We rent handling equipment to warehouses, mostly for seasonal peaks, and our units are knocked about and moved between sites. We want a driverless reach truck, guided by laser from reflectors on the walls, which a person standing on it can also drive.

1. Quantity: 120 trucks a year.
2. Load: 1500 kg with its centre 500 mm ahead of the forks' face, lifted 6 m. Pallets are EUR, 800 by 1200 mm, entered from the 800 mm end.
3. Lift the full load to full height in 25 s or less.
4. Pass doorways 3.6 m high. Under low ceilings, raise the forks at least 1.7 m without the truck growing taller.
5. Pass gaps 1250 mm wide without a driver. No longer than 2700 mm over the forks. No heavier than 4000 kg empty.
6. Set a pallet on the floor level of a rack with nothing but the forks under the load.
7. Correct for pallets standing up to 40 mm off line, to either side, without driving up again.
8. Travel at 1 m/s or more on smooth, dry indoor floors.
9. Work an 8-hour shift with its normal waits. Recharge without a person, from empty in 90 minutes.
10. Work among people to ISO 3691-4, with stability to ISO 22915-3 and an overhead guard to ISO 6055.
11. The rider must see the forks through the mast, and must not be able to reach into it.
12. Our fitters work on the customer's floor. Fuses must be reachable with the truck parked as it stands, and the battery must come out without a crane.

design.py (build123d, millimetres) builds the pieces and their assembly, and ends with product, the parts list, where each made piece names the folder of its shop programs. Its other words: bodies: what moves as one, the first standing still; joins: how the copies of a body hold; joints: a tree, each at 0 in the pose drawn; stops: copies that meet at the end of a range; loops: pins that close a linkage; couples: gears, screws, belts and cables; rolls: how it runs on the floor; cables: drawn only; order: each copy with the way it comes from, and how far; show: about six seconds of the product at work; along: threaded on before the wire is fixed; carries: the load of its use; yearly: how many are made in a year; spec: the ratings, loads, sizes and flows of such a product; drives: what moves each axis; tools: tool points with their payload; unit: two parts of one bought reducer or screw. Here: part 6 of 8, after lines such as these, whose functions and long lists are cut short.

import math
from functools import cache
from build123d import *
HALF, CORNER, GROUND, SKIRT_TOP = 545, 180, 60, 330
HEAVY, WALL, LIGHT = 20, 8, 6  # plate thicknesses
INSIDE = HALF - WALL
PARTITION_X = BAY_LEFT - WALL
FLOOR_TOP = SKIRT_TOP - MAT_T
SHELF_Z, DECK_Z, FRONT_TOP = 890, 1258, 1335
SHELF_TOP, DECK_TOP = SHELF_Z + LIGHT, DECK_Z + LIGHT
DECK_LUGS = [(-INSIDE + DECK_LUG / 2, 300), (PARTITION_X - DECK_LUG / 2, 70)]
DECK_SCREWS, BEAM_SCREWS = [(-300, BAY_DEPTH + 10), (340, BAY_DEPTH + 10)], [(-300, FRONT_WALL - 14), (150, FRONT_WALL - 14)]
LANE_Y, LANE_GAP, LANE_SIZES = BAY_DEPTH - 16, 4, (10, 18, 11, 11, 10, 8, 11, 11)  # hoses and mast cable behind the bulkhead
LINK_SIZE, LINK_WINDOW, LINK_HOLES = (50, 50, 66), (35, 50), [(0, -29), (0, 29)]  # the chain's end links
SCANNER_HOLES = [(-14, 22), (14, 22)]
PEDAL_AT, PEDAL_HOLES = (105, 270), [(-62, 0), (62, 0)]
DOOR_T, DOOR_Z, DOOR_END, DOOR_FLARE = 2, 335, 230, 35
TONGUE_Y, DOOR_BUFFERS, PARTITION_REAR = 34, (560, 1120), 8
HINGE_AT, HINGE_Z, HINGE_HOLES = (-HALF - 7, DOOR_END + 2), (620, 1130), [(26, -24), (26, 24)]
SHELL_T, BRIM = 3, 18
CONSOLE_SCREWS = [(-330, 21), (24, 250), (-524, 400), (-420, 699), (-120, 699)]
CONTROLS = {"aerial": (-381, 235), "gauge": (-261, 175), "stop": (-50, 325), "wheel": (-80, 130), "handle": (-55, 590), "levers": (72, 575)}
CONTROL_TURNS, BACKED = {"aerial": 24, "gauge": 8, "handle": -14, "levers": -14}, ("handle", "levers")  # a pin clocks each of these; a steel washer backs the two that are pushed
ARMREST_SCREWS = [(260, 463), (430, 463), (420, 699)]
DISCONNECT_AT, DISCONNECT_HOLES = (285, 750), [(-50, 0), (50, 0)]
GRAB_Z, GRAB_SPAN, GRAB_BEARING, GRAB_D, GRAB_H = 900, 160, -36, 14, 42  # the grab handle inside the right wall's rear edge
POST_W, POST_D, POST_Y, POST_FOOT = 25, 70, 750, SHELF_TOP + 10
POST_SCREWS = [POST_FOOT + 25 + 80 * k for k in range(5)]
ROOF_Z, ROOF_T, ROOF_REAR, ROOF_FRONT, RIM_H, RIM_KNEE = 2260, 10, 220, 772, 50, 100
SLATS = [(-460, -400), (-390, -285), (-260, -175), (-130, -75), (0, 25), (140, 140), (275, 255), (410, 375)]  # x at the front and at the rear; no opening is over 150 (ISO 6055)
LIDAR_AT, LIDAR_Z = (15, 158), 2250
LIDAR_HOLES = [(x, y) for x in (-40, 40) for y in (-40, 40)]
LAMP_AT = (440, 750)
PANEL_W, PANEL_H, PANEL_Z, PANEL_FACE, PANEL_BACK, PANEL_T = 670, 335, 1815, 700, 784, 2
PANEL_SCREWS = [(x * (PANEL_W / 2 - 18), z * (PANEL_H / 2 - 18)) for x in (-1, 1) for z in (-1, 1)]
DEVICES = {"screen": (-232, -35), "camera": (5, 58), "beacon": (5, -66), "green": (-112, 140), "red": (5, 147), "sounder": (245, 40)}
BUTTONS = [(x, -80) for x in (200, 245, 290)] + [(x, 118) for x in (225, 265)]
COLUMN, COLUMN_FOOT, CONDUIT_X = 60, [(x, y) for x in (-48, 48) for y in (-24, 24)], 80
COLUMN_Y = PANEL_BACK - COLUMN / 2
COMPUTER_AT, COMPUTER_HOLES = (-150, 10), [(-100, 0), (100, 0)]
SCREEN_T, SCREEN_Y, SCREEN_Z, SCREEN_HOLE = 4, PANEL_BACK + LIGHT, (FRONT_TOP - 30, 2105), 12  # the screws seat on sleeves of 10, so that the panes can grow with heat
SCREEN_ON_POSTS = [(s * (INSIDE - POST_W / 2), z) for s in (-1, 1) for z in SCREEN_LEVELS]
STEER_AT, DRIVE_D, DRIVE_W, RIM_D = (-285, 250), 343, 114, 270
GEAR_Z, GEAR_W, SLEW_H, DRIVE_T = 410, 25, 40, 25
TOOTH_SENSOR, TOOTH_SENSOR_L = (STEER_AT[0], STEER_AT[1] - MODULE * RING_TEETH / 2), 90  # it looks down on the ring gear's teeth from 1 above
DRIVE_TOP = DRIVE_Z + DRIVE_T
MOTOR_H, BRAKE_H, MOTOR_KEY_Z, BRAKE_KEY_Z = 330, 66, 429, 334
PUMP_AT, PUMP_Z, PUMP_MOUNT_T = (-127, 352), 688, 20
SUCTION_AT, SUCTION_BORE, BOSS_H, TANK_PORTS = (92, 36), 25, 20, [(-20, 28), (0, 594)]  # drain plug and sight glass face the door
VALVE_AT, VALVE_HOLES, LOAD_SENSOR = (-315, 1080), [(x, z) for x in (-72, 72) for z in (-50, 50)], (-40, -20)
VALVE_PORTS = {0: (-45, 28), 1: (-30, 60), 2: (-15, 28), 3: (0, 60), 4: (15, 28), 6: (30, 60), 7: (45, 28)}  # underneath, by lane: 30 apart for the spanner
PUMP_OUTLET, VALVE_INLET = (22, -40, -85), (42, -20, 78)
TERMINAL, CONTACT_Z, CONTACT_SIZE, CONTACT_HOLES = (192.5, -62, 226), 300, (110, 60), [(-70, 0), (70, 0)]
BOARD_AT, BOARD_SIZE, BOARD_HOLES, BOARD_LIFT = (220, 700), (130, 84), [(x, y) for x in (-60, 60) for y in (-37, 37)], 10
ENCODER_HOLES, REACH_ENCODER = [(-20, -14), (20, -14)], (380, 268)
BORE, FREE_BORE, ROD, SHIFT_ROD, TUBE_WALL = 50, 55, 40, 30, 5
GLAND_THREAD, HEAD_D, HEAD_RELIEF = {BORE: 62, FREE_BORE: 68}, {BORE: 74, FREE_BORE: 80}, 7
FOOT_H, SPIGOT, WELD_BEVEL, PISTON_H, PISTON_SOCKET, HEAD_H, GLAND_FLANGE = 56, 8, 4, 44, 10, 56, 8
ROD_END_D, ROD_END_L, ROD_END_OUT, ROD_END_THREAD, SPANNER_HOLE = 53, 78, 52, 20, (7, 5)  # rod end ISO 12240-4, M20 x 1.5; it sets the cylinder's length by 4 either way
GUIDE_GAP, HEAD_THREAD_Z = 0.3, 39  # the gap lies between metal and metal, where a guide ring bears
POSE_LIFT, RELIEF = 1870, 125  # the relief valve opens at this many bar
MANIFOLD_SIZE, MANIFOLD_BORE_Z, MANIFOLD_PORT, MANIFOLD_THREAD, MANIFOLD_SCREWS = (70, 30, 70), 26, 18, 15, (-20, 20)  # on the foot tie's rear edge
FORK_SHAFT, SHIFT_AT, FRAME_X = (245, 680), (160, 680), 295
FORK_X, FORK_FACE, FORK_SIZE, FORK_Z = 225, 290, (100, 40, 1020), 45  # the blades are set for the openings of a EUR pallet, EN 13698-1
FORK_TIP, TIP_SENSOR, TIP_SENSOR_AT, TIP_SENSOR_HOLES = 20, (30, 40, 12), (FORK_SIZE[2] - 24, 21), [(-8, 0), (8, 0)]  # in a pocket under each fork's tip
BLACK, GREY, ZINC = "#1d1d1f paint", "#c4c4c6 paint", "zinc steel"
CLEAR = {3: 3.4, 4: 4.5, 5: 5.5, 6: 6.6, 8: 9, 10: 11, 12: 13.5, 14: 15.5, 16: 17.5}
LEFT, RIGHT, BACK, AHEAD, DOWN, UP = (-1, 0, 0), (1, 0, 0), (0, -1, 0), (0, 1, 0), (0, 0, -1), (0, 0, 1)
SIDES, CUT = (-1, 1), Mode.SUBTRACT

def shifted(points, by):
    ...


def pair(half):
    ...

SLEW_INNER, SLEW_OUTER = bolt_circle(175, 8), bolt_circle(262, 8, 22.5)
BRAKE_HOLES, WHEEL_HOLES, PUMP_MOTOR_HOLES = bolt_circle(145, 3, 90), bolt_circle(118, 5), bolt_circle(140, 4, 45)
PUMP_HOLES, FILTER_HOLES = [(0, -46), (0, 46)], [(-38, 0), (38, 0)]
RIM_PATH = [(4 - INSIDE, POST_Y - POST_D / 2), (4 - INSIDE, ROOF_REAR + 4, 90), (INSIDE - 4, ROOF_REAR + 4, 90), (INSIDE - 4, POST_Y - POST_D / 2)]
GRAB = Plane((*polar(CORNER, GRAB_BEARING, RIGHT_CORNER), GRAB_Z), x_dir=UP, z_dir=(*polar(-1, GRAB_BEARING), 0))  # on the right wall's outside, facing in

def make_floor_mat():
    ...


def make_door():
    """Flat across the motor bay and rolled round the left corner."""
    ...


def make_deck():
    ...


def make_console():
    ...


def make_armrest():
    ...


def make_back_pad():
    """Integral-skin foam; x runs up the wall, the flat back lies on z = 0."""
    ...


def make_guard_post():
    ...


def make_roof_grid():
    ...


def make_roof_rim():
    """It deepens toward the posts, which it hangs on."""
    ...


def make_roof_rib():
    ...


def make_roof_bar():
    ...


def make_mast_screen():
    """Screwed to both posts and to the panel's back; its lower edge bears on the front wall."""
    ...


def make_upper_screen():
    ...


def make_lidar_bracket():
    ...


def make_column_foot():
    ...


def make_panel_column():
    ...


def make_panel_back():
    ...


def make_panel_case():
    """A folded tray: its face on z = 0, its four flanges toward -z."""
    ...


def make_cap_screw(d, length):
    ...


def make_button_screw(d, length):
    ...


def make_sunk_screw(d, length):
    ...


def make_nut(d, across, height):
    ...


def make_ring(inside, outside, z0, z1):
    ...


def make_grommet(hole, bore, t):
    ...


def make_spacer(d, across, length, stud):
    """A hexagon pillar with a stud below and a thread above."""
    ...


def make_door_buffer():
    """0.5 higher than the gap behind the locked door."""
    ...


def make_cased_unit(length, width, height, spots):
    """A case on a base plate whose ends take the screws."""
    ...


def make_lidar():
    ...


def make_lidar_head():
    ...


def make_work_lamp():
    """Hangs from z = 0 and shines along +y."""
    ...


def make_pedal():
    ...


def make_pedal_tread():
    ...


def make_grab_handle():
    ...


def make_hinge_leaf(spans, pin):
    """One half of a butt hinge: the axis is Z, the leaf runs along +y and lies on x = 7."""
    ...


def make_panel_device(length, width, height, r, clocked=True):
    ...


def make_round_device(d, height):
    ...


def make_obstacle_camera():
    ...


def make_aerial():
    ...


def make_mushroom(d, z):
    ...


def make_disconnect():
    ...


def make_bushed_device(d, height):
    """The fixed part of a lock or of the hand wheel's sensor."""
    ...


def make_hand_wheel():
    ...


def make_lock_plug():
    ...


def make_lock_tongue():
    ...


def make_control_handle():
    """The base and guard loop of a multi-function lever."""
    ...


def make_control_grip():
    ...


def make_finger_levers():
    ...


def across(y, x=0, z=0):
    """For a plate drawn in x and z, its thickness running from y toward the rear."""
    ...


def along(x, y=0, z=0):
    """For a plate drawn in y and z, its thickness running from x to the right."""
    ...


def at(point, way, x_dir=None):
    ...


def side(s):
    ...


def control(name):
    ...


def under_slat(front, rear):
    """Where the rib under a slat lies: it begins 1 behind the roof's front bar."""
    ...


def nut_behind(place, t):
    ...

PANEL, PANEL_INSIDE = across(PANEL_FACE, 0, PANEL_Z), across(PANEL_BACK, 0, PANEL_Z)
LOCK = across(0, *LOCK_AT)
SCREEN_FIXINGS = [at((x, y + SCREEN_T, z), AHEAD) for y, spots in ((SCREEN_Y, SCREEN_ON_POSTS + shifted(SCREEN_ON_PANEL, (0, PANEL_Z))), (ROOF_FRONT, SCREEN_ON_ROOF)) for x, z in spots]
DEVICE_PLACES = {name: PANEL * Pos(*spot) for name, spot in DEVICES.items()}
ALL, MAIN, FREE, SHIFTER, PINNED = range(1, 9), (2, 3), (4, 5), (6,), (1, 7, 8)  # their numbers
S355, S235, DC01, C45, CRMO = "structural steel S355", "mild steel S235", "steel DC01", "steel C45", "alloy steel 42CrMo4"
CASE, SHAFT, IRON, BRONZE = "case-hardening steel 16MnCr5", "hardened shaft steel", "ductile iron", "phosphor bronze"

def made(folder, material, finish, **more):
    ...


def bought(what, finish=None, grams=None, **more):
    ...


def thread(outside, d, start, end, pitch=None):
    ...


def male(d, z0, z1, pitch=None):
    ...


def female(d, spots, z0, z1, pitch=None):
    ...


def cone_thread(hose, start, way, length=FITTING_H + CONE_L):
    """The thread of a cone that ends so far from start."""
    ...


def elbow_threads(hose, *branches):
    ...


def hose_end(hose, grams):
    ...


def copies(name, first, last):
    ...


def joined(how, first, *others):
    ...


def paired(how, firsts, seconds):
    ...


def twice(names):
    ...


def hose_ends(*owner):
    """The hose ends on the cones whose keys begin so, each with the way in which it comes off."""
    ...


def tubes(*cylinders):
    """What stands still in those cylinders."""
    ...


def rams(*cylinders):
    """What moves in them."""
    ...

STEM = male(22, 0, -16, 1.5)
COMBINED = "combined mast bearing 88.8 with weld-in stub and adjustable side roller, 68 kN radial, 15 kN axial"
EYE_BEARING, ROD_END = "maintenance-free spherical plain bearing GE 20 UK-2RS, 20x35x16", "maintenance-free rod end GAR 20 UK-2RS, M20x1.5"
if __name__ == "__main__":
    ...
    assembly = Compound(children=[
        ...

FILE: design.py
        Pos(0, 0, FLOOR_TOP) * make_floor_mat(),  # Floor mat-1
        Pos(*PEDAL_AT, FLOOR_TOP) * make_pedal(),  # Pedal switch-1
        Pos(*PEDAL_AT, FLOOR_TOP) * make_pedal_tread(),  # Pedal tread-1
        *[Pos(x, y, FLOOR_TOP + 5) * make_button_screw(6, 20) for x, y in shifted(PEDAL_HOLES, PEDAL_AT)],  # Pedal screw
        at((INSIDE, 0, 0), LEFT, UP) * make_back_pad(),  # Back pad-1
        GRAB.location * Pos(0, 0, WALL + 0.15) * make_grab_handle(),  # Grab handle-1
        *[GRAB.location * at((x, y, 0), DOWN) * make_button_screw(8, 20) for x, y in pair(GRAB_SPAN / 2)],  # Grab handle screw
        Pos(0, 0, DECK_Z) * make_deck(),  # Deck-1
        *[Pos(x, y, DECK_TOP) * make_sunk_screw(8, 20) for x, y in DECK_LUGS + DECK_SCREWS + BEAM_SCREWS],  # Deck screw
        Pos(0, 0, DECK_TOP) * make_console(),  # Console-1
        Pos(0, 0, DECK_TOP) * make_armrest(),  # Armrest-1
        *[Pos(x, COLUMN_Y, DECK_Z) * make_grommet(25, 18.4, LIGHT) for x, _ in pair(CONDUIT_X)],  # Conduit grommet
        *[Pos(x, y, DECK_TOP + SHELL_T) * make_ring(6.4, 12, 0, 1.6) for x, y in CONSOLE_SCREWS + ARMREST_SCREWS],  # Cover washer
        *[Pos(x, y, DECK_TOP + SHELL_T + 1.6) * make_button_screw(6, 12) for x, y in CONSOLE_SCREWS + ARMREST_SCREWS],  # Cover screw
        control("aerial") * make_aerial(),  # Wi-Fi aerial-1
        control("gauge") * make_panel_device(64, 170, 14, 10),  # Battery gauge-1
        control("stop") * make_panel_device(44, 44, 14, 12, clocked=False),  # Stop button base-1
        control("stop") * make_mushroom(56, 14),  # Stop button-1
        control("wheel") * make_bushed_device(56, 14),  # Hand wheel sensor-1
        control("wheel") * make_hand_wheel(),  # Hand wheel-1
        control("handle") * make_control_handle(),  # Control handle-1
        control("handle") * make_control_grip(),  # Control grip-1
        control("levers") * make_finger_levers(),  # Finger levers-1
        *[nut_behind(control(name), SHELL_T) * make_ring(24, 80, 0, 6) for name in BACKED],  # Backing washer
        *[nut_behind(control(name), SHELL_T + 6 * (name in BACKED)) * make_nut(22, 30, 6) for name in CONTROLS],  # Console nut
        Pos(*DISCONNECT_AT, DECK_TOP) * make_disconnect(),  # Disconnect switch-1
        Pos(*DISCONNECT_AT, DECK_TOP) * make_mushroom(70, 158),  # Disconnect stop button-1
        *[Pos(x, y, DECK_TOP + 5) * make_cap_screw(6, 20) for x, y in shifted(DISCONNECT_HOLES, DISCONNECT_AT)],  # Disconnect screw
        Pos(0, 0, 0) * make_door(),  # Door-1
        *[Pos(*HINGE_AT, z) * make_hinge_leaf(((-40, -20.1), (20.1, 40)), True) for z in HINGE_Z],  # Hinge wall leaf
        *[Pos(*HINGE_AT, z) * Rot(180, 0, 0) * make_hinge_leaf(((-20, 20),), False) for z in HINGE_Z],  # Hinge door leaf
        *[at((-HALF - 3, HINGE_AT[1] + s * y, z + dz), LEFT) * make_button_screw(6, 12) for s in (1, -1) for z in HINGE_Z for y, dz in HINGE_HOLES],  # Hinge screw
        *[along(DOOR_T - HALF, HINGE_AT[1] - y, z + dz) * make_nut(6, 10, 5.2) for z in HINGE_Z for y, dz in HINGE_HOLES],  # Hinge nut
        LOCK * make_bushed_device(32, 5),  # Door lock-1
        LOCK * make_lock_plug(),  # Lock plug-1
        LOCK * make_lock_tongue(),  # Lock tongue-1
        nut_behind(LOCK, 38) * make_cap_screw(5, 12),  # Tongue screw-1
        nut_behind(LOCK, DOOR_T) * make_nut(22, 30, 6),  # Lock nut-1
        *[across(PARTITION_REAR, PARTITION_X + WALL / 2, z) * make_door_buffer() for z in DOOR_BUFFERS],  # Door buffer
        *[Pos(s * (INSIDE - POST_W / 2), POST_Y, POST_FOOT) * make_guard_post() for s in SIDES],  # Guard post
        Pos(0, 0, ROOF_Z) * make_roof_grid(),  # Roof grid-1
        Pos(0, 0, ROOF_Z - RIM_H) * make_roof_rim(),  # Roof rim-1
        Pos(0, ROOF_FRONT, ROOF_Z) * make_roof_bar(),  # Roof bar-1
        *[under_slat(*slat) * make_roof_rib() for slat in SLATS],  # Roof rib
        Pos(*LIDAR_AT, LIDAR_Z - WALL) * make_lidar_bracket(),  # Lidar bracket-1
        at((LIDAR_AT[0], RIM_PATH[1][1], ROOF_Z - RIM_H + 14), AHEAD) * make_grommet(CLEAR[10], 7.4, WALL),  # Rim grommet-1
        *[at((s * HALF, POST_Y, z), side(s)) * make_button_screw(10, 30) for s in SIDES for z in POST_SCREWS],  # Post screw
        Pos(*LIDAR_AT, LIDAR_Z) * make_lidar(),  # Navigation lidar-1
        Pos(*LIDAR_AT, LIDAR_Z) * make_lidar_head(),  # Lidar head-1
        *[at((x, y, LIDAR_Z - WALL), DOWN) * make_cap_screw(6, 20) for x, y in shifted(LIDAR_HOLES, LIDAR_AT)],  # Lidar screw
        *[Pos(x, LAMP_AT[1], ROOF_Z) * make_work_lamp() for x, _ in pair(LAMP_AT[0])],  # Work lamp
        *[Pos(x, LAMP_AT[1], ROOF_Z + ROOF_T) * make_button_screw(8, 25) for x, _ in pair(LAMP_AT[0])],  # Lamp screw
        Pos(0, COLUMN_Y, DECK_TOP) * make_column_foot(),  # Column foot-1
        Pos(0, COLUMN_Y, DECK_TOP + WALL) * make_panel_column(),  # Panel column-1
        across(PANEL_BACK + LIGHT, 0, PANEL_Z) * make_panel_back(),  # Panel back-1
        *[Pos(x, COLUMN_Y + y, DECK_TOP + WALL) * make_cap_screw(8, 30) for x, y in COLUMN_FOOT],  # Column screw
        PANEL_INSIDE * Pos(*COMPUTER_AT) * make_cased_unit(220, 150, 48, COMPUTER_HOLES),  # Navigation computer-1
        *[PANEL_INSIDE * Pos(x, y, 5) * make_cap_screw(6, 12) for x, y in shifted(COMPUTER_HOLES, COMPUTER_AT)],  # Computer screw
        *[PANEL_INSIDE * Pos(x, y) * make_spacer(6, 10, PANEL_BACK - PANEL_FACE - PANEL_T, 6) for x, y in PANEL_SCREWS],  # Panel spacer
        PANEL * make_panel_case(),  # Panel case-1
        *[PANEL * Pos(x, y) * make_button_screw(6, 12) for x, y in PANEL_SCREWS],  # Panel screw
        DEVICE_PLACES["screen"] * make_panel_device(156, 196, 20, 8),  # Touch screen-1
        DEVICE_PLACES["camera"] * make_obstacle_camera(),  # Obstacle camera-1
        DEVICE_PLACES["beacon"] * make_panel_device(100, 96, 44, 22),  # Warning beacon-1
        DEVICE_PLACES["green"] * make_panel_device(104, 40, 16, 10),  # Ready lamp-1
        DEVICE_PLACES["red"] * make_panel_device(72, 30, 14, 10),  # Fault lamp-1
        DEVICE_PLACES["sounder"] * make_round_device(84, 18),  # Sounder-1
        *[PANEL * Pos(x, y) * make_round_device(32, 12) for x, y in BUTTONS],  # Panel button
        *[nut_behind(PANEL * Pos(x, y), PANEL_T) * make_nut(22, 30, 6) for x, y in [*DEVICES.values(), *BUTTONS]],  # Panel nut
        across(SCREEN_Y + SCREEN_T) * make_mast_screen(),  # Mast screen-1
        across(ROOF_FRONT + SCREEN_T) * make_upper_screen(),  # Upper screen-1
        *[across(SCREEN_Y, x, z) * make_ring(6.4, 18, 0, SCREEN_Y - POST_Y - POST_D / 2) for x, z in SCREEN_ON_POSTS],  # Screen spacer
        *[place * make_ring(6.4, 10, -SCREEN_T, 0) for place in SCREEN_FIXINGS],  # Screen sleeve
        *[place * make_ring(6.4, 18, 0, 1.6) for place in SCREEN_FIXINGS],  # Screen washer
        *[place * Pos(0, 0, 1.6) * make_button_screw(6, 20) for place in SCREEN_FIXINGS[:len(SCREEN_ON_POSTS)]],  # Screen post screw
        *[place * Pos(0, 0, 1.6) * make_button_screw(6, 12) for place in SCREEN_FIXINGS[len(SCREEN_ON_POSTS):]],  # Screen screw
    ])

product = {
    "name": "Autonomous laser-guided reach truck",
    "yearly": 120,
    "pieces": {
        "Bulkhead": made("bulkhead", S355, BLACK),
        "Skirt": made("skirt", S355, BLACK),
        "Partition": made("partition", S355, BLACK),
        "Bay floor": made("bay_floor", S355, BLACK),
        "Counterweight": made("counterweight", S235, BLACK),
        "Counterweight screw": bought("ISO10642 M12x45 with thread lock"),
        "Battery tray": made("battery_tray", S355, BLACK),
        "Roller track": bought("battery roller track 1090x50x20, 14 rollers, 1000 kg", ZINC, 3200),
        "Track screw": bought("ISO10642 M6x16 with thread lock"),
        "Chain trough": made("chain_trough", S235, BLACK),
        "Trough bracket": made("trough_bracket", S235, BLACK),
        "Carriage bracket": made("carriage_bracket", S235, BLACK),
        "Energy chain link": bought("end link of an energy chain 35x50 inside, radius 90", "black plastic", 110, threads=[thread(False, 5, (LINK_SIZE[0] / 2, y, z), (LINK_SIZE[0] / 2 - 12, y, z)) for y, z in LINK_HOLES]),
        "Link screw": bought("ISO4762 M5x16 with nylon patch"),
        "Left wall": made("left_wall", S355, GREY),
        "Right wall": made("right_wall", S355, GREY),
        "Front wall": made("front_wall", S355, BLACK),
        "Electronics shelf": made("electronics_shelf", S355, BLACK),
        "Drive plate": made("drive_plate", S355, BLACK),
        "Scanner shelf": made("scanner_shelf", S355, BLACK),
        "Corner shelf": made("corner_shelf", S355, BLACK),
        "Deck lug": made("deck_lug", S355, BLACK),
        "Deck beam": made("deck_beam", S355, BLACK),
        "Beam screw": bought("ISO7380 M8x20 with thread lock", "blackened steel"),
        "Hatch cover": made("hatch_cover", DC01, BLACK),
        "Hatch screw": bought("ISO7380 M6x10 with thread lock", "blackened steel"),
        "Fuse cover": made("fuse_cover", DC01, GREY),
        "Fuse cover screw": bought("ISO7380 M6x10 with thread lock"),
        "Hose clamp": made("hose_clamp", "acetal (POM)", "black plastic"),
        "Clamp washer": bought("large washer ISO 7093 M6, 18 x 1.6", ZINC, 3),
        "Clamp screw": bought("ISO4762 M6x50 with thread lock"),
        "Riser grommet": bought("rubber sleeve grommet 26 for a hole of 30, 25 long", "black rubber", 7, material="rubber EPDM"),
        "Leg grommet": bought("rubber sleeve grommet 26 for a hole of 30, 20 long", "black rubber", 6, material="rubber EPDM"),
        "Window trim": bought("rubber edge trim for plate of 20, cut to length", "black rubber", 35, material="rubber EPDM"),
        "Shelf trim": bought("rubber edge trim for plate of 6, cut to length", "black rubber", 16, material="rubber EPDM"),
        "Leg beam": made("leg_beam", S355, BLACK),
        "Leg angle": made("leg_angle", S355, BLACK),
        "Leg channel": made("leg_channel", S355, BLACK),
        "Wheel arch": made("wheel_arch", S355, BLACK),
        "Wheel cheek": made("wheel_cheek", S355, BLACK),
        "Leg nose": made("leg_nose", S355, BLACK),
        "Leg hood": made("leg_hood", S355, BLACK),
        "Scanner guard": made("scanner_guard", S355, BLACK),
        "Flank guard": made("flank_guard", S355, BLACK),
        "Leg conduit": made("leg_conduit", S235, BLACK),
        "Reach stop": made("reach_stop", S355, ZINC),
        "Stop screw": bought("ISO4762 M12x40 with thread lock"),
        "Reach buffer": bought("rubber buffer 44x15 with stud M8", "black rubber", 60, threads=male(8, 0, -16)),
        "Load hub": made("load_hub", IRON, BLACK),
        "Load tyre": bought("polyurethane tread 285x80, cast on the hub", "#3a3a3c plastic", 2200),
        "Wheel bearing outer": bought("ball bearing 6208-2RS 40x80x18", "steel", 220, material="bearing steel 100Cr6"),
        "Wheel bearing inner": bought("ball bearing 6208-2RS 40x80x18", "steel", 150, material="bearing steel 100Cr6"),
        "Axle sleeve": made("axle_sleeve", S355, ZINC),
        "Axle spacer": made("axle_spacer", S355, ZINC),
        "Load axle": made("load_axle", CRMO, "blackened steel"),
        "Axle screw": bought("ISO10642 M8x16 with thread lock", "blackened steel"),
        "Castor mount": bought("sprung twin-wheel swivel castor 178x76, 1800 kg", BLACK, 9000),
        "Castor fork": bought("sprung twin-wheel swivel castor 178x76, 1800 kg", BLACK, 5500),
        "Castor wheels": bought("sprung twin-wheel swivel castor 178x76, 1800 kg", "#3a3a3c plastic", 14000),
        "Castor screw": bought("ISO4762 M12x30 with thread lock"),
        "Gearbox case": bought("spur and bevel wheel gearbox 17.96:1, taper roller bearings, lip seal", "#3b3d40 paint", 25000, threads=female(10, SLEW_INNER, GEAR_Z, GEAR_Z - 23), material="ductile iron"),
        "Gearbox input": bought("spur and bevel wheel gearbox 17.96:1, taper roller bearings, lip seal", "steel", 900),
        "Gearbox layshaft": bought("spur and bevel wheel gearbox 17.96:1, taper roller bearings, lip seal", "steel", 2800),
        "Gearbox output": bought("spur and bevel wheel gearbox 17.96:1, taper roller bearings, lip seal", "steel", 6300, threads=[thread(False, 14, (-10, y, DRIVE_D / 2 + z), (-28, y, DRIVE_D / 2 + z)) for y, z in WHEEL_HOLES]),
        "Drive rim": made("drive_rim", IRON, BLACK),
        "Drive tyre": bought("polyurethane tread 343x114, cast on the rim", "#b8703c plastic", 4900),
        "Wheel bolt": bought("ISO4762 M14x35 with thread lock"),
        "Ring gear": made("ring_gear", C45, "blackened steel"),
        "Slewing inner ring": bought("sealed four-point slewing ball bearing 140x290x40", "steel", 5200, material="alloy steel 42CrMo4"),
        "Slewing outer ring": bought("sealed four-point slewing ball bearing 140x290x40", "steel", 8100, threads=female(10, SLEW_OUTER, SLEW_H, 5), material="alloy steel 42CrMo4"),
        "Ring gear screw": bought("ISO4762 M10x70 with thread lock"),
        "Slewing screw": bought("ISO10642 M10x50 with thread lock"),
        "Traction motor": bought("three-phase traction motor 48 V 7 kW, 28 N m", "#2a2a2c paint", 32000, threads=female(8, BRAKE_HOLES, MOTOR_H, MOTOR_H - 18)),
        "Traction rotor": bought("three-phase traction motor 48 V 7 kW, 28 N m", "steel", 14000),
        "Motor key": bought("parallel key DIN 6885 8x7x32", "steel", 14),
        "Motor screw": bought("ISO4762 M10x35 with thread lock"),
        "Traction brake": bought("spring-applied disc brake 60 N m, 24 V 50 W", ZINC, 7100, threads=female(4, pair(36), BRAKE_H, BRAKE_H - 10)),
        "Brake disc": bought("spring-applied disc brake 60 N m, 24 V 50 W", "steel", 800),
        "Brake key": bought("parallel key DIN 6885 8x7x25", "steel", 11),
        "Brake screw": bought("ISO4762 M8x80 with thread lock"),
        "Traction encoder": bought("hollow-shaft safety speed encoder 24 V", "aluminium", 300),
        "Encoder screw": bought("ISO4762 M4x12 with thread lock"),
        "Steering gearmotor": bought("geared steering motor 48 V 0.6 kW, planetary 46:1, 160 N m, with absolute encoder and splined shaft 6x23x28", "aluminium", 10500),
        "Steering output shaft": bought("geared steering motor 48 V 0.6 kW, planetary 46:1, 160 N m, with absolute encoder and splined shaft 6x23x28", "steel", 1200, threads=female(8, [(0, 0)], GEAR_Z - 1.5 - DRIVE_TOP, GEAR_Z + 18.5 - DRIVE_TOP)),
        "Gearmotor screw": bought("ISO4762 M8x30 with thread lock"),
        "Ring gear sensor": bought("two-channel gear tooth sensor 24 V, M12x1", "stainless steel", 50, threads=male(12, 0, TOOTH_SENSOR_L - 12, 1)),
        "Sensor nut": bought("sensor lock nut M12x1", ZINC, 4, threads=female(12, [(0, 0)], 0, 4, 1)),
        "Steering pinion": made("steering_pinion", CASE, "steel"),
        "Pinion washer": bought("washer DIN 440 M8, 30 x 3", ZINC, 15),
        "Pinion screw": bought("ISO4762 M8x20 with thread lock"),
        "Pump bracket": made("pump_bracket", S355, BLACK),
        "Pump mount": bought("rubber-metal mount 25x20, stud and nut M8", "black rubber", 30, threads=male(8, PUMP_MOUNT_T, PUMP_MOUNT_T + 16) + female(8, [(0, 0)], 0, 11)),
        "Pump motor": bought("three-phase pump motor 48 V 15 kW S3 with speed encoder", "#2a2a2c paint", 44000, threads=female(8, PUMP_MOTOR_HOLES + PUMP_HOLES, 0, 20)),

        "Gear pump": bought("hydraulic gear pump 16 mL, 200 bar", "aluminium", 3600, threads=cone_thread(18, PUMP_OUTLET, BACK)),
        "Pump motor screw": bought("ISO4762 M8x16 with thread lock"),
        "Pump screw": bought("ISO4762 M8x35 with thread lock"),
        "Bracket screw": bought("ISO4762 M8x25 with thread lock"),
        "Tank base": made("tank_base", S235, BLACK),
        "Tank shell": made("tank_shell", S235, BLACK),
        "Tank boss": made("tank_boss", S235, BLACK),
        "Suction boss": made("suction_boss", S235, BLACK, threads=female(36, [(0, 0)], BOSS_H, 0, 2)),
        "Drain plug": bought("magnetic drain plug M24x1.5 with sealing ring", ZINC, 85, threads=male(24, 0, -12, 1.5)),
        "Sight glass": bought("oil sight glass M24x1.5 with sealing ring", "aluminium", 25, threads=male(24, 0, -12, 1.5)),
        "Suction fitting": bought("hose fitting with taper thread M36x2, bore 25", ZINC, 140, threads=male(36, 0, -18, 2)),
        "Tank lid": made("tank_lid", S235, BLACK),
        "Tank screw": bought("ISO4762 M8x20 with thread lock"),
        "Return filter": bought("tank-top return filter 60 L/min with down pipe", "aluminium", 1100),
        "Filter screw": bought("ISO4762 M6x16 with thread lock"),
        "Filler cap": bought("breather filler cap M24x1.5", "#c0281e plastic", 50, threads=male(24, 0, -WALL, 1.5)),
        "Valve block": bought(f"four-section solenoid valve block 24 V, proportional lowering, relief {RELIEF} bar", "steel", 9000, threads=[
            *female(12, [LOAD_SENSOR], 78, 66, 1.5), *cone_thread(18, VALVE_INLET, UP), *(cone for lane, (x, z) in VALVE_PORTS.items() for cone in cone_thread(LANE_SIZES[lane], (x, -40, z), BACK))]),
        "Load sensor": bought("two-channel pressure sensor 0 to 250 bar, 24 V, M12x1.5", "stainless steel", 90, threads=male(12, 0, -10, 1.5)),
        "Valve screw": bought("ISO4762 M8x25 with thread lock"),
        "Cylinder foot": made("cylinder_foot", S355, BLACK),
        "Free cylinder foot": made("free_cylinder_foot", S355, BLACK),
        "Cylinder eye": made("cylinder_eye", S355, BLACK),
        "Eye bearing": bought(EYE_BEARING, "steel", 35, material="bearing steel 100Cr6"),
        "Eye bearing ball": bought(EYE_BEARING, "chrome", 30, material="bearing steel 100Cr6"),
        "Rod end": bought(ROD_END, ZINC, 290, threads=male(ROD_END_THREAD, -34, -ROD_END_L, 1.5)),
        "Rod end ball": bought(ROD_END, "chrome", 30, material="bearing steel 100Cr6"),
        "Rod end nut": bought("thin lock nut ISO 8675 M20x1.5", ZINC, 35, threads=female(ROD_END_THREAD, [(0, 0)], 0, 10, 1.5)),
        "Reach barrel": made("reach_barrel", S355, BLACK),
        "Main barrel": made("main_barrel", S355, BLACK),
        "Free barrel": made("free_barrel", S355, BLACK),
        "Short barrel": made("short_barrel", S355, BLACK),
        "Tilt barrel": made("tilt_barrel", S355, BLACK),
        "Cylinder head": made("cylinder_head", S355, BLACK, threads=female(GLAND_THREAD[BORE], [(0, 0)], HEAD_H, HEAD_THREAD_Z, 2)),
        "Free cylinder head": made("free_cylinder_head", S355, BLACK, threads=female(GLAND_THREAD[FREE_BORE], [(0, 0)], HEAD_H, HEAD_THREAD_Z, 2)),
        "Gland": made("gland", IRON, "steel", threads=male(GLAND_THREAD[BORE], HEAD_THREAD_Z + 1, HEAD_H - 4, 2)),
        "Free gland": made("free_gland", IRON, "steel", threads=male(GLAND_THREAD[FREE_BORE], HEAD_THREAD_Z + 1, HEAD_H - 4, 2)),
        "Shift gland": made("shift_gland", IRON, "steel", threads=male(GLAND_THREAD[BORE], HEAD_THREAD_Z + 1, HEAD_H - 4, 2)),
        "Piston": made("piston", IRON, "steel"),
        "Free piston": made("free_piston", IRON, "steel"),
        "Shift piston": made("shift_piston", IRON, "steel"),
        "Reach stop tube": made("reach_stop_tube", S355, "steel"),
        "Main stop tube": made("main_stop_tube", S355, "steel"),
        "Free stop tube": made("free_stop_tube", S355, "steel"),
        "Reach rod": made("reach_rod", SHAFT, "chrome"),
        "Main rod": made("main_rod", SHAFT, "chrome"),
        "Free rod": made("free_rod", SHAFT, "chrome"),
        "Shift rod": made("shift_rod", SHAFT, "chrome"),
        "Tilt rod": made("tilt_rod", SHAFT, "chrome"),
        "Piston screw seal": bought("bonded seal M12, 12.7x18x1.5, steel washer with NBR lip", ZINC, 2),
        "Piston screw": bought("ISO4762 M12x40 with thread lock"),
        "Piston seal": bought("double-acting piston seal 50x39x4.2, polyurethane on an NBR ring, 250 bar", "black rubber", 4, material="rubber NBR"),
        "Free piston seal": bought("double-acting piston seal 55x44x4.2, polyurethane on an NBR ring, 250 bar", "black rubber", 4, material="rubber NBR"),
        "Piston guide": bought("slit guide ring 47x50x9.5", "black plastic", 3, material="acetal (POM)", flexible=True),
        "Free piston guide": bought("slit guide ring 52x55x9.5", "black plastic", 3, material="acetal (POM)", flexible=True),
        "Gland seal": bought("ORING 52x3", material="rubber NBR"),  # 90 Shore A
        "Free gland seal": bought("ORING 57x3", material="rubber NBR"),
        "Rod guide": bought("slit guide ring 40x43x9.5", "black plastic", 3, material="acetal (POM)", flexible=True),
        "Shift rod guide": bought("slit guide ring 30x33x9.5", "black plastic", 2, material="acetal (POM)", flexible=True),
        "Rod seal": bought("U-cup rod seal 40x48x5.8, 250 bar", "black rubber", 3, material="rubber NBR"),
        "Shift rod seal": bought("U-cup rod seal 30x38x5.8, 250 bar", "black rubber", 3, material="rubber NBR"),
        "Rod wiper": bought("snap-in rod wiper 40x48x4/7", "black rubber", 3, material="rubber NBR"),
        "Shift rod wiper": bought("snap-in rod wiper 30x38x4/7", "black rubber", 2, material="rubber NBR"),
        "Lift manifold": made("lift_manifold", S355, ZINC),
        "Manifold screw": bought("ISO4762 M6x40 with thread lock", "blackened steel"),
        "Hose fitting": bought("straight hose adaptor 12L, stud M18x1.5 with sealing ring", ZINC, 55, threads=male(MANIFOLD_PORT, 0, -12, 1.5) + cone_thread(16, (0, 0, 0), UP)),
        "Supply fitting": bought("straight hose adaptor 15L, stud M18x1.5 with sealing ring", ZINC, 65, threads=male(MANIFOLD_PORT, 0, -12, 1.5) + cone_thread(18, (0, 0, 0), UP)),
        "Burst valve": bought("swivel run tee fitting 12L with built-in hose-burst valve, taper thread M12x1.5", ZINC, 110, threads=elbow_threads(16, RIGHT, UP)),
        "Elbow burst valve": bought("swivel elbow fitting 12L with built-in hose-burst valve, taper thread M12x1.5", ZINC, 95, threads=elbow_threads(16, RIGHT)),
        "Tilt burst valve": bought("swivel elbow fitting 8L with built-in hose-burst valve, taper thread M12x1.5", ZINC, 50, threads=elbow_threads(11, RIGHT)),
        "Tee burst valve": bought("swivel tee fitting 8L with built-in hose-burst valve, taper thread M12x1.5", ZINC, 60, threads=elbow_threads(11, RIGHT, LEFT)),
        "Elbow fitting": bought("swivel elbow fitting 8L with taper thread M12x1.5", ZINC, 45, threads=elbow_threads(11, RIGHT)),
        "Tee fitting": bought("swivel tee fitting 8L with taper thread M12x1.5", ZINC, 55, threads=elbow_threads(11, RIGHT, LEFT)),
        "Hose end DN5": hose_end(10, 35),
        "Hose end DN6": hose_end(11, 40),
        "Hose end DN10": hose_end(16, 70),
        "Hose end DN12": hose_end(18, 105),
        "Breather": bought("sintered breather plug M12x1.5", "brass", 14, threads=male(12, 0, -8, 1.5)),
        "Lift foot screw": bought("ISO4762 M12x55 with thread lock"),
        "Main rod screw": bought("ISO4762 M12x50 with thread lock", "blackened steel"),
        "Shift foot screw": bought("ISO4762 M12x35 with thread lock"),
        "Shift rod screw": bought("ISO10642 M12x40 with thread lock", "blackened steel"),
        "Carriage floor": made("carriage_floor", S355, BLACK),
        "Carriage side": made("carriage_side", S355, BLACK),
        "Carriage wall": made("carriage_wall", S355, BLACK),
        "Skirt lug": made("skirt_lug", S355, BLACK),
        "Rod lug": made("rod_lug", S355, BLACK),
        "Clevis lug": made("clevis_lug", S355, BLACK),
        "Clevis pin": made("clevis_pin", CRMO, "blackened steel"),
        "Pin screw": bought("ISO4762 M6x20 with thread lock"),
        "Pivot seat": made("pivot_seat", S355, BLACK),
        "Pivot block": made("pivot_block", S355, BLACK),
        "Pivot bush": made("pivot_bush", BRONZE, "bronze"),
        "Grease nipple": bought("grease nipple DIN 71412 M6", ZINC, 3, threads=male(6, 0, -6)),
        "Pivot screw": bought("ISO4762 M16x120 with thread lock"),
        "Support plate": made("support_plate", S355, BLACK),
        "Glide plate": made("glide_plate", "acetal (POM)", "black plastic"),
        "Glide screw": bought("ISO10642 M5x12 with nylon patch"),
        "Hose guide": made("hose_guide", S235, BLACK),
        "Support screw": bought("ISO4762 M8x20 with thread lock"),
        "Roller stub": bought(COMBINED, BLACK, 290, material=S355),
        "Side roller": bought(COMBINED, "steel", 65, material="bearing steel 100Cr6"),
        "Track roller": bought(COMBINED, "steel", 960, material="bearing steel 100Cr6"),
        "Mast foot": made("mast_foot", S355, BLACK),
        "Outer rail": made("outer_rail", S355, BLACK),
        "Trunnion": made("trunnion", S355, BLACK),
        "Foot tie": made("foot_tie", S355, BLACK),
        "Mast tie": made("mast_tie", S355, BLACK),
        "Upper mast tie": made("mast_tie", S355, GREY),
        "Tie clamp": made("tie_clamp", "acetal (POM)", "black plastic"),
        "Tie clamp washer": bought("large washer ISO 7093 M6, 18 x 1.6", "blackened steel", 3),
        "Tie clamp screw": bought("ISO4762 M6x40 with thread lock", "blackened steel"),
        "Mast gusset": made("mast_gusset", S355, BLACK),
        "Tie gusset": made("tie_gusset", S355, BLACK),
        "Hose guard": made("hose_guard", S355, BLACK),
        "Middle rail": made("middle_rail", S355, BLACK),
        "Middle foot": made("middle_foot", S355, BLACK),
        "Head tie": made("head_tie", S355, BLACK),
        "Head beam": made("head_beam", S355, BLACK),
        "Rod cap": made("rod_cap", S355, BLACK),
        "Pulley cheek": made("pulley_cheek", S355, BLACK),
        "Chain pulley": made("chain_pulley", C45, "blackened steel"),
        "Pulley bearing outer": bought("sealed double-row cylindrical roller bearing SL04 5008-PP 40x68x38", "steel", 300, material="bearing steel 100Cr6"),
        "Pulley bearing inner": bought("sealed double-row cylindrical roller bearing SL04 5008-PP 40x68x38", "steel", 250, material="bearing steel 100Cr6"),
        "Pulley spacer": made("pulley_spacer", S355, ZINC),
        "Pulley pin": made("pulley_pin", S355, BLACK),
        "End washer": made("end_washer", S355, ZINC),
        "Pulley screw": bought("ISO10642 M8x20 with thread lock"),
        "Hose sheave": made("hose_sheave", "acetal (POM)", "black plastic"),
        "Crosshead sheave": made("crosshead_sheave", "acetal (POM)", "black plastic"),
        "Sheave pin": made("sheave_pin", S355, ZINC),
        "Sheave screw": bought("ISO10642 M12x70 with thread lock"),
        "Inner rail": made("inner_rail", S355, BLACK),
        "Inner foot": made("inner_foot", S355, BLACK),
        "Inner tie": made("inner_tie", S355, BLACK),
        "Line bush": bought("slit rubber bush for lines of 10 and 8 in a hole of 25, 40 long", "black rubber", 18, material="rubber EPDM"),
        "Rail end": made("rail_end", S355, BLACK),
        "Mast stop": made("mast_stop", S355, BLACK),
        "Mast stop screw": bought("ISO10642 M12x40 with thread lock", "blackened steel"),
        "Crosshead": made("crosshead", CRMO, "blackened steel"),
        "Rod block": made("rod_block", S355, BLACK),
        "Line keeper": made("line_keeper", S235, BLACK),
        "Keeper screw": bought("ISO4762 M6x16 with thread lock", "blackened steel"),
        "Crosshead screw": bought("ISO4762 M12x100 with thread lock", "blackened steel"),
        "Chain anchor": bought("leaf chain anchor M16 for LH1044", "blackened steel", 220, threads=male(16, 25, -65)),
        "Anchor nut": bought("ISO4032 M16"),
        "Left carrier plate": made("left_carrier_plate", S355, BLACK),
        "Right carrier plate": made("right_carrier_plate", S355, BLACK),
        "Carrier tie": made("carrier_tie", S355, BLACK),
        "Chain lug": made("chain_lug", S355, BLACK),
        "Clamp bar": made("clamp_bar", S235, BLACK),
        "Carrier clamp": made("carrier_clamp", "acetal (POM)", "black plastic"),
        "Carrier clamp washer": bought("ISO7089 M5", "blackened steel"),
        "Carrier clamp screw": bought("ISO4762 M5x30 with thread lock", "blackened steel"),
        "Guide shaft": made("guide_shaft", CRMO, "chrome"),
        "Guide set screw": bought("ISO4026 M10x20 with thread lock"),
        "Frame plate": made("frame_plate", S355, BLACK),
        "Shift bush": made("shift_bush", BRONZE, "bronze"),
        "Shift grease nipple": bought("grease nipple DIN 71412 M6", ZINC, 3, threads=male(6, 0, -6)),
        "Thrust bar": made("thrust_bar", S355, BLACK),
        "Backrest post": made("backrest_post", S355, BLACK),
        "Backrest bar": made("backrest_bar", S355, BLACK),
        "Backrest hoop": made("backrest_hoop", S235, BLACK),
        "Backrest rod": made("backrest_rod", S235, BLACK),
        "Fork shaft": made("fork_shaft", CRMO, "blackened steel"),
        "Shaft set screw": bought("ISO4026 M10x20 with thread lock"),
        "Fork": bought("forged shaft-mounted sensor fork 100x40x1020, eye 50, 750 kg, with tip pocket and cable bore", "#4a4a4e paint", 49500, material="alloy steel 42CrMo4", threads=[
            *female(12, [(0, FORK_SHAFT[0] - FORK_FACE)], FORK_SHAFT[1] - FORK_Z + 44, FORK_SHAFT[1] - FORK_Z + 25),
            *female(4, shifted(TIP_SENSOR_HOLES, (0, TIP_SENSOR_AT[0])), TIP_SENSOR_AT[1] + TIP_SENSOR[2], FORK_SIZE[1])]),
        "Fork tip sensor": bought("time-of-flight fork tip sensor 24 V 1 W, range 2 m", "black plastic", 30),
        "Tip sensor screw": bought("ISO10642 M4x16 with nylon patch"),
        "Pallet switch": bought("pallet-seated switch 24 V with sprung pressure plate", "black plastic", 270),
        "Fork input module": bought("CAN input module 24 V 1 W, four sensor sockets", "black plastic", 150),
        "Fork lock screw": bought("ISO4026 M12x20 with thread lock"),
        "Pallet camera": bought("3D pallet camera 24 V 8 W", "#2c5f9e plastic", 450),
        "Shift sensor": bought("side shift position sensor (string encoder 150 mm) 24 V", "black plastic", 200),
        "Tilt sensor": bought("CAN inclinometer (tilt encoder) 24 V", "black plastic", 180),
        "Sensor screw": bought("ISO4762 M6x16 with thread lock"),
        "Draw-wire encoder": bought("two-channel CANopen Safety draw-wire encoder 3 m, 24 V", "#dcdcdc plastic", 650, threads=female(6, ENCODER_HOLES, 0, 14)),
        "Draw-wire screw": bought("ISO4762 M6x30 with thread lock"),
        "Lift encoder screw": bought("ISO4762 M6x50 with thread lock"),
        "Safety scanner": bought("safety laser scanner 24 V 8 W", "#b9bcc0 plastic", 1200, threads=female(6, SCANNER_HOLES, 0, 14)),
        "Nose scanner": bought("compact safety laser scanner 24 V 4 W, 275 degrees", "#b9bcc0 plastic", 600, threads=female(6, SCANNER_HOLES, 0, 14)),
        "Flank scanner": bought("compact safety laser scanner 24 V 4 W, 275 degrees", "black plastic", 600, threads=female(6, SCANNER_HOLES, 0, 14)),
        "Corner scanner": bought("compact safety laser scanner 24 V 4 W, 275 degrees", "black plastic", 600, threads=female(6, SCANNER_HOLES, 0, 14)),
        "Scanner screw": bought("ISO7380 M6x20 with thread lock", "blackened steel"),
        "Bumper": bought("pressure-sensitive safety edge 46x14 on an aluminium rail", "#dedee0 plastic", 1700),
        "Bumper screw": bought("ISO7380 M6x20 with thread lock"),
        "Battery floor": made("battery_floor", S235, "#3c3f44 paint"),
        "Battery end": made("battery_end", S235, "#3c3f44 paint"),
        "Battery contact end": made("battery_contact_end", S235, "#3c3f44 paint"),
        "Charging contacts": bought("two-pole charging contact plate 60 V 200 A with pilot contact", "copper", 650),
        "Contact screw": bought("ISO4762 M6x20 with thread lock"),
        "Battery side": made("battery_side", S235, "#3c3f44 paint"),
        "Ballast plate": made("ballast_plate", S235, "#3c3f44 paint"),
        "Ballast screw": bought("ISO4762 M12x140 with thread lock"),
        "Cell module": bought("lithium iron phosphate battery module 24 V 200 Ah with cell protection and thermistors", "#2f6fb5 plastic", 35000, threads=female(8, shifted(pair(TERMINAL[0]), (0, TERMINAL[1])), TERMINAL[2], 210)),
        "Pack fuse": bought("bolt-on fuse link 500 A 80 V", "copper", 160),
        "Cable lug": bought("crimped copper ring lug M8, 70 mm2", "copper", 14),
        "Terminal screw": bought("ISO4762 M8x16 with thread lock"),
        "Module screw": bought("ISO4762 M8x25 with thread lock"),
        "Battery lid": made("battery_lid", S235, "#3c3f44 paint"),
        "Lid screw": bought("ISO4762 M8x20 with thread lock"),
        "Battery management unit": bought("battery management unit 16 cells 400 A with CAN and protection", "aluminium", 1800),
        "Charge relay": bought("charge contactor 48 V 250 A, coil 48 V", "black plastic", 500),
        "Charge fuse": bought("fuse 250 A 80 V in a holder", "#e8e4d8 plastic", 200),
        "Battery plug": bought("keyed battery connector DIN 320 A", "black plastic", 700),
        "Battery unit screw": bought("ISO4762 M6x12 with thread lock"),
        "Battery retainer": made("battery_retainer", S355, BLACK),
        "Retainer screw": bought("ISO7380 M8x16 with thread lock", "blackened steel"),
        "Inverter": bought("three-phase inverter 48 V 450 A with CAN", "#30343a plastic", 4100),
        "Steering controller": bought("steering motor driver 48 V 45 A with CAN", "#30343a plastic", 1100),
        "Converter": bought("DC-DC converter 48 V to 24 V 400 W, fused", "aluminium", 1300),
        "Main contactor": bought("main contactor 48 V 400 A, coil 24 V", "black plastic", 900),
        "Main fuse": bought("fuse 400 A 80 V in a holder", "#e8e4d8 plastic", 200),
        "Steering fuse": bought("fuse 50 A 80 V in a holder", "#e8e4d8 plastic", 70),
        "Control fuse": bought("fuse 15 A 80 V in a holder", "#e8e4d8 plastic", 70),
        "Precharge relay": bought("precharge relay 80 V 20 A with mirror contact, coil 24 V", "black plastic", 140),
        "Precharge resistor": bought("aluminium-housed precharge resistor 10 ohm, pulses to 500 J", "aluminium", 180),
        "Safety controller": bought("two-channel safety controller and vehicle PLC 24 V 10 W with brake output", "#e3b505 plastic", 900),
        "Unit screw": bought("ISO4762 M6x12 with thread lock"),
        "Valve driver board": made("valve_driver_board", "FR4", "green"),
        "Board spacer": bought("hexagon spacer M3x10, male and female", "brass", 2, threads=male(3, 0, -6) + female(3, [(0, 0)], BOARD_LIFT, BOARD_LIFT - 7.5)),
        "Board screw": bought("ISO4762 M3x6 with thread lock"),
        "Cooling fan": bought("fan 120 mm 24 V 4 W", "black plastic", 160),
        "Fan guard": bought("finger guard grille 120 x 120", "black plastic", 30),
        "Fan screw": bought("ISO4762 M4x35 with thread lock"),
        "Bay liner": made("bay_liner", DC01, "#b4b1b4 paint"),
        "Liner screw": bought("ISO7380 M6x10 with thread lock"),
        "Floor mat": made("floor_mat", "rubber NR", "#39393b rubber"),
        "Pedal switch": bought("dead-man pedal switch 24 V, two channels", "black plastic", 350),
        "Pedal tread": bought("dead-man pedal switch 24 V, two channels", "#b5524e plastic", 60),
        "Pedal screw": bought("ISO7380 M6x20 with thread lock", "blackened steel"),
        "Back pad": made("back_pad", "foam", "#515154 plastic"),
        "Grab handle": bought("steel bow handle 160, M8", BLACK, 240, threads=female(8, pair(GRAB_SPAN / 2), 0, 14)),
        "Grab handle screw": bought("ISO7380 M8x20 with thread lock"),
        "Deck": made("deck", S235, BLACK),
        "Deck screw": bought("ISO10642 M8x20 with thread lock", "blackened steel"),
        "Console": made("console", "ABS", "#29292b plastic"),
        "Armrest": made("armrest", "ABS", "#dcdedd plastic"),
        "Conduit grommet": bought("rubber grommet 18 for a hole of 25", "black rubber", 3, material="rubber EPDM"),
        "Cover washer": bought("ISO7089 M6", "blackened steel"),
        "Cover screw": bought("ISO7380 M6x12 with nylon patch", "blackened steel"),  # liquid thread lock would crack the ABS covers
        "Wi-Fi aerial": bought("low-profile Wi-Fi antenna with M22 stem", "#c9c9cc plastic", 180, threads=STEM),
        "Battery gauge": bought("battery and hour display 24 V", "#b7c09a plastic", 200, threads=STEM),
        "Stop button base": bought("emergency stop button 22 mm, two channels", "black plastic", 60, threads=STEM),
        "Stop button": bought("emergency stop button 22 mm, two channels", "#c0283c plastic", 25),
        "Hand wheel sensor": bought("steering input encoder with friction hub and hand wheel 128 mm", "black plastic", 220, threads=STEM),
        "Hand wheel": bought("steering input encoder with friction hub and hand wheel 128 mm", "#1a1a1a plastic", 260),
        "Control handle": bought("multi-function travel joystick 24 V with guard loop", "#cfcfcf plastic", 420, threads=STEM),
        "Control grip": bought("multi-function travel joystick 24 V with guard loop", "#39393b plastic", 130),
        "Finger levers": bought("three-lever hydraulic control switch unit 24 V", "#9a9c9c plastic", 300, threads=STEM),
        "Backing washer": bought("extra large washer ISO 7094 M22, 24x80x6", ZINC, 215),
        "Console nut": bought("panel nut M22x1.5", ZINC, 14, threads=female(22, [(0, 0)], 0, 6, 1.5)),
        "Disconnect switch": bought("emergency disconnect switch 48 V 400 A", "black plastic", 950),
        "Disconnect stop button": bought("emergency disconnect switch 48 V 400 A", "#b0202e plastic", 50),
        "Disconnect screw": bought("ISO4762 M6x20 with thread lock"),
        "Door": made("door", DC01, GREY),
        "Hinge wall leaf": bought("steel butt hinge 80x80 with pin", GREY, 110),
        "Hinge door leaf": bought("steel butt hinge 80x80 with pin", GREY, 90),
        "Hinge screw": bought("ISO7380 M6x12 with thread lock"),
        "Hinge nut": bought("ISO4032 M6"),
        "Door lock": bought("quarter-turn cam lock with detent", "blackened steel", 70, threads=STEM),
        "Lock plug": bought("quarter-turn cam lock with detent", "blackened steel", 50, threads=female(5, [(0, 0)], -33.5, -22)),
        "Lock tongue": bought("cam tongue 77 mm with square socket 8", ZINC, 55),
        "Tongue screw": bought("ISO4762 M5x12 with thread lock"),
        "Lock nut": bought("panel nut M22x1.5", ZINC, 14, threads=female(22, [(0, 0)], 0, 6, 1.5)),
        "Door buffer": bought("rubber buffer 8x6.5 with stud M3", "black rubber", 1, threads=male(3, 0, -6), material="rubber NR"),
        "Guard post": made("guard_post", S355, BLACK),
        "Roof grid": made("roof_grid", S355, BLACK),
        "Roof rim": made("roof_rim", S355, BLACK),
        "Roof bar": made("roof_bar", S355, BLACK),
        "Roof rib": made("roof_rib", S355, BLACK),
        "Lidar bracket": made("lidar_bracket", S355, BLACK),
        "Rim grommet": bought("rubber grommet 7 for a hole of 11", "black rubber", 1, material="rubber EPDM"),
        "Post screw": bought("ISO7380 M10x30 with thread lock"),
        "Navigation lidar": bought("360 degree reflector navigation lidar 24 V 36 W", "#2387d6 paint", 2000, threads=female(6, LIDAR_HOLES, 0, 14)),
        "Lidar head": bought("360 degree reflector navigation lidar 24 V 36 W", "black plastic", 400),
        "Lidar screw": bought("ISO4762 M6x20 with thread lock"),
        "Work lamp": bought("LED work lamp 24 V 18 W", "black plastic", 550, threads=female(8, [(0, 0)], 0, -18)),
        "Lamp screw": bought("ISO7380 M8x25 with thread lock", "blackened steel"),
        "Column foot": made("column_foot", S235, BLACK),
        "Panel column": made("panel_column", S235, BLACK),
        "Panel back": made("panel_back", S235, BLACK),
        "Column screw": bought("ISO4762 M8x30 with thread lock", "blackened steel"),
        "Navigation computer": bought("fanless navigation computer 24 V 45 W with CAN and Wi-Fi", "aluminium", 2200),
        "Computer screw": bought("ISO4762 M6x12 with thread lock"),
        "Panel spacer": bought("hexagon spacer M6x82, male and female", ZINC, 52, threads=male(6, 0, -6) + female(6, [(0, 0)], 82, 67)),
        "Panel case": made("panel_case", DC01, "#14263a paint"),
        "Panel screw": bought("ISO7380 M6x12 with thread lock", "blackened steel"),
        "Touch screen": bought("touch screen 8 inch 24 V 8 W with M22 stem", "#4d5046 plastic", 700, threads=STEM),
        "Obstacle camera": bought("3D obstacle camera 24 V 12 W", "#7cc6f0 plastic", 900, threads=STEM),
        "Warning beacon": bought("LED warning beacon 24 V 6 W", "#cfae86 plastic", 240, threads=STEM),
        "Ready lamp": bought("LED signal lamp 24 V 1 W, green", "#5d9a90 plastic", 60, threads=STEM),
        "Fault lamp": bought("LED signal lamp 24 V 1 W, red", "#7a3040 plastic", 50, threads=STEM),
        "Sounder": bought("warning sounder 24 V 3 W", "#31444f plastic", 150, threads=STEM),
        "Panel button": bought("push button switch 22 mm, 24 V", "#6d7f88 plastic", 35, threads=STEM),
        "Panel nut": bought("panel nut M22x1.5", ZINC, 14, threads=female(22, [(0, 0)], 0, 6, 1.5)),
        "Mast screen": made("mast_screen", "PC", "clear"),
        "Upper screen": made("upper_screen", "PC", "clear"),
        "Screen spacer": bought("spacer washer 6.4x18x5", "blackened steel", 9),
        "Screen sleeve": bought("spacer sleeve 6.4x10x4", ZINC, 1.5),
        "Screen washer": bought("large washer ISO 7093 M6, 18 x 1.6", "blackened steel", 3),
        "Screen post screw": bought("ISO7380 M6x20 with nylon patch", "blackened steel"),  # liquid thread lock would crack the panes
        "Screen screw": bought("ISO7380 M6x12 with nylon patch", "blackened steel"),
    },
    "bodies": {
        "frame": ["Bulkhead-1"],
        "left load wheel": ["Load hub-1", "Load tyre-1", *copies("Wheel bearing outer", 1, 2)],
        "right load wheel": ["Load hub-2", "Load tyre-2", *copies("Wheel bearing outer", 3, 4)],
        "castor": ["Castor fork-1"],
        "castor wheels": ["Castor wheels-1"],
        "steer": ["Gearbox case-1", "Ring gear-1", "Slewing inner ring-1", *copies("Ring gear screw", 1, 8)],
        "rotor": ["Gearbox input-1", "Traction rotor-1", "Motor key-1", "Brake disc-1", "Brake key-1"],
        "layshaft": ["Gearbox layshaft-1"],
        "drive wheel": ["Gearbox output-1", "Drive rim-1", "Drive tyre-1", *copies("Wheel bolt", 1, 5)],
        "pinion": ["Steering output shaft-1", "Steering pinion-1", "Pinion washer-1", "Pinion screw-1"],
        "outer mast": [*tubes(2, 3), *copies("Lift foot screw", 1, 2), *copies("Clevis lug", 5, 8), *copies("Clevis pin", 3, 4), *copies("Pin screw", 3, 4), "Mast foot-1",
            *copies("Outer rail", 1, 2), *copies("Trunnion", 1, 2), "Foot tie-1", "Mast tie-1", "Upper mast tie-1", *copies("Tie clamp", 1, 6), *copies("Tie clamp washer", 1, 12),
            *copies("Tie clamp screw", 1, 12), *copies("Mast gusset", 1, 4), *copies("Hose guard", 1, 2), *copies("Chain anchor", 1, 2), *copies("Anchor nut", 1, 4), "Tilt sensor-1",
            *copies("Sensor screw", 5, 6), "Draw-wire encoder-2", *copies("Lift encoder screw", 1, 2), *copies("Rod end ball", 2, 3),
            "Lift manifold-1", *copies("Manifold screw", 1, 2), *copies("Hose fitting", 1, 2), "Supply fitting-1", *hose_ends("manifold")],
        "inner mast": [*tubes(*FREE), *copies("Lift foot screw", 3, 4), *copies("Roller stub", 9, 12), *copies("Side roller", 9, 12), *copies("Track roller", 9, 12), *copies("Tie gusset", 1, 2),
            *copies("Inner rail", 1, 2), "Inner foot-1", *copies("Inner tie", 1, 2), *copies("Line bush", 1, 4), *copies("Rail end", 3, 4), *copies("Mast stop", 3, 4), *copies("Mast stop screw", 5, 8),
            *copies("Chain anchor", 3, 6), *copies("Anchor nut", 5, 12), "Draw-wire encoder-3", *copies("Lift encoder screw", 3, 4)],
        "carrier": [*tubes(6), "Shift foot screw-1", *copies("Roller stub", 13, 18), *copies("Side roller", 13, 18), *copies("Track roller", 13, 18), *copies("Chain anchor", 7, 8),
            *copies("Anchor nut", 13, 16), "Left carrier plate-1", "Right carrier plate-1", *copies("Carrier tie", 1, 2), *copies("Chain lug", 1, 2),
            *copies("Guide shaft", 1, 2), *copies("Guide set screw", 1, 4), "Shift sensor-1", *copies("Sensor screw", 3, 4),
            *copies("Clamp bar", 1, 2), *copies("Carrier clamp", 1, 2), *copies("Carrier clamp washer", 1, 4), *copies("Carrier clamp screw", 1, 4)],
        "reach barrel": tubes(1),
        "reach rod": rams(1),
        "left tilt barrel": tubes(7),
        "right tilt barrel": tubes(8),
        "carriage": ["Carriage floor-1", *copies("Carriage side", 1, 2), "Carriage wall-1", *copies("Rod lug", 1, 2), *copies("Clevis lug", 1, 4), *copies("Clevis pin", 1, 2),
            "Clevis pin-6", "Pin screw-6", "Rod end ball-1", *copies("Eye bearing ball", 2, 3), "Glide plate-1", *copies("Glide screw", 1, 4),
            *copies("Pin screw", 1, 2), *copies("Pivot seat", 1, 2), *copies("Pivot block", 1, 2), *copies("Pivot bush", 1, 2), *copies("Grease nipple", 1, 2), *copies("Pivot screw", 1, 4),
            "Support plate-1", "Hose guide-1", "Carriage bracket-1", "Energy chain link-2", *copies("Link screw", 3, 4), *copies("Support screw", 1, 4), *copies("Roller stub", 1, 4),
            *copies("Side roller", 1, 4), *copies("Track roller", 1, 4)],
        "middle mast": [*rams(2, 3), *copies("Main rod screw", 1, 2), *copies("Roller stub", 5, 8), *copies("Side roller", 5, 8), *copies("Track roller", 5, 8),
            *copies("Middle rail", 1, 2), "Middle foot-1", "Head tie-1", "Head beam-1", *copies("Rod cap", 1, 2), *copies("Pulley cheek", 1, 2), *copies("Rail end", 1, 2), *copies("Mast stop", 1, 2),
            *copies("Mast stop screw", 1, 4), *copies("Pulley bearing inner", 1, 2), *copies("Pulley pin", 1, 2), *copies("End washer", 1, 2), *copies("Pulley screw", 1, 2),
            *copies("Sheave pin", 1, 2), *copies("Sheave screw", 1, 2)],
        "crosshead": [*rams(*FREE), *copies("Pulley bearing inner", 3, 4), *copies("Pulley spacer", 1, 2), "Crosshead-1", *copies("Rod block", 1, 2), *copies("Crosshead screw", 1, 2),
            *copies("Line keeper", 1, 2), *copies("Keeper screw", 1, 4)],
        "fork frame": [*rams(6), "Shift rod screw-1", *copies("Frame plate", 1, 2), *copies("Shift bush", 1, 4), *copies("Shift grease nipple", 1, 4), "Thrust bar-1",
            *copies("Backrest post", 1, 2), "Backrest bar-1", "Backrest hoop-1", *copies("Backrest rod", 1, 6),
            "Fork shaft-1", *copies("Shaft set screw", 1, 2), *copies("Fork", 1, 2), *copies("Fork lock screw", 1, 2), "Pallet camera-1", *copies("Sensor screw", 1, 2),
            *copies("Fork tip sensor", 1, 2), *copies("Tip sensor screw", 1, 4), "Fork input module-1", "Pallet switch-1", *copies("Sensor screw", 7, 10)],
        "left tilt rod": rams(7),
        "right tilt rod": rams(8),
        "left main pulley": ["Chain pulley-1", "Pulley bearing outer-1"],
        "right main pulley": ["Chain pulley-2", "Pulley bearing outer-2"],
        "left free pulley": ["Chain pulley-3", "Pulley bearing outer-3"],
        "right free pulley": ["Chain pulley-4", "Pulley bearing outer-4"],
        "left main sheave": ["Hose sheave-1"],
        "right main sheave": ["Hose sheave-2"],
        "left free sheave": ["Crosshead sheave-1"],
        "right free sheave": ["Crosshead sheave-2"],
        "hand wheel": ["Hand wheel-1"],
        "door": ["Door-1", *copies("Hinge door leaf", 1, 2), *copies("Hinge screw", 5, 8), *copies("Hinge nut", 1, 4), "Door lock-1", "Lock nut-1"],
        "lock": ["Lock plug-1", "Lock tongue-1", "Tongue screw-1"],
    },
    "joins": [  # welds are MAG fillets; the barrels' are single-bevel butt welds at the foot, and the pins', stubs' and trunnions' plug welds, with a fillet of 5 round each trunnion's collar
        *joined("weld", "Bulkhead-1", "Skirt-1", "Partition-1", "Bay floor-1", "Battery tray-1", "Left wall-1", "Right wall-1", "Electronics shelf-1", "Drive plate-1", *copies("Leg beam", 1, 2), *copies("Leg angle", 1, 2), *copies("Leg channel", 1, 2)),
        *joined("weld", "Skirt-1", "Partition-1", "Bay floor-1", "Scanner shelf-1", "Corner shelf-1", "Left wall-1", "Right wall-1", *copies("Skirt lug", 1, 2)),
        *joined("weld", "Partition-1", "Bay floor-1", "Drive plate-1", "Deck lug-2"),
        *joined("weld", "Left wall-1", "Drive plate-1", "Electronics shelf-1", "Front wall-1", "Deck lug-1"),
        *joined("weld", "Right wall-1", "Electronics shelf-1", "Front wall-1"),
        *joined("weld", "Front wall-1", "Battery tray-1", "Electronics shelf-1"),
        *joined("weld", "Battery tray-1", *copies("Leg beam", 1, 2)), *joined("weld", "Chain trough-1", "Battery tray-1", "Bulkhead-1", "Trough bracket-1"),
        *paired("weld", twice(copies("Leg nose", 1, 2)), copies("Scanner guard", 1, 4)), *paired("weld", twice(copies("Leg beam", 1, 2)), copies("Flank guard", 1, 4)),
        *(join for k in (1, 2) for join in (
            *joined("weld", f"Leg angle-{k}", f"Leg channel-{k}", f"Wheel arch-{k}"), *joined("weld", f"Leg beam-{k}", f"Leg angle-{k}", f"Wheel cheek-{k}", f"Leg hood-{k}"),
            *joined("weld", f"Wheel arch-{k}", f"Leg channel-{k}", f"Leg nose-{k}", f"Leg hood-{k}"),
            *joined("weld", f"Wheel cheek-{k}", f"Leg nose-{k}", f"Leg hood-{k}"), [f"Leg channel-{k}", f"Leg nose-{k}", "weld"], [f"Leg hood-{k}", f"Leg conduit-{k}", "weld"])),
        *joined("weld", "Tank shell-1", "Tank base-1", "Tank lid-1", "Suction boss-1", *copies("Tank boss", 1, 2)),
        *joined("weld", "Battery floor-1", "Battery end-1", "Battery contact end-1", *copies("Battery side", 1, 2)),
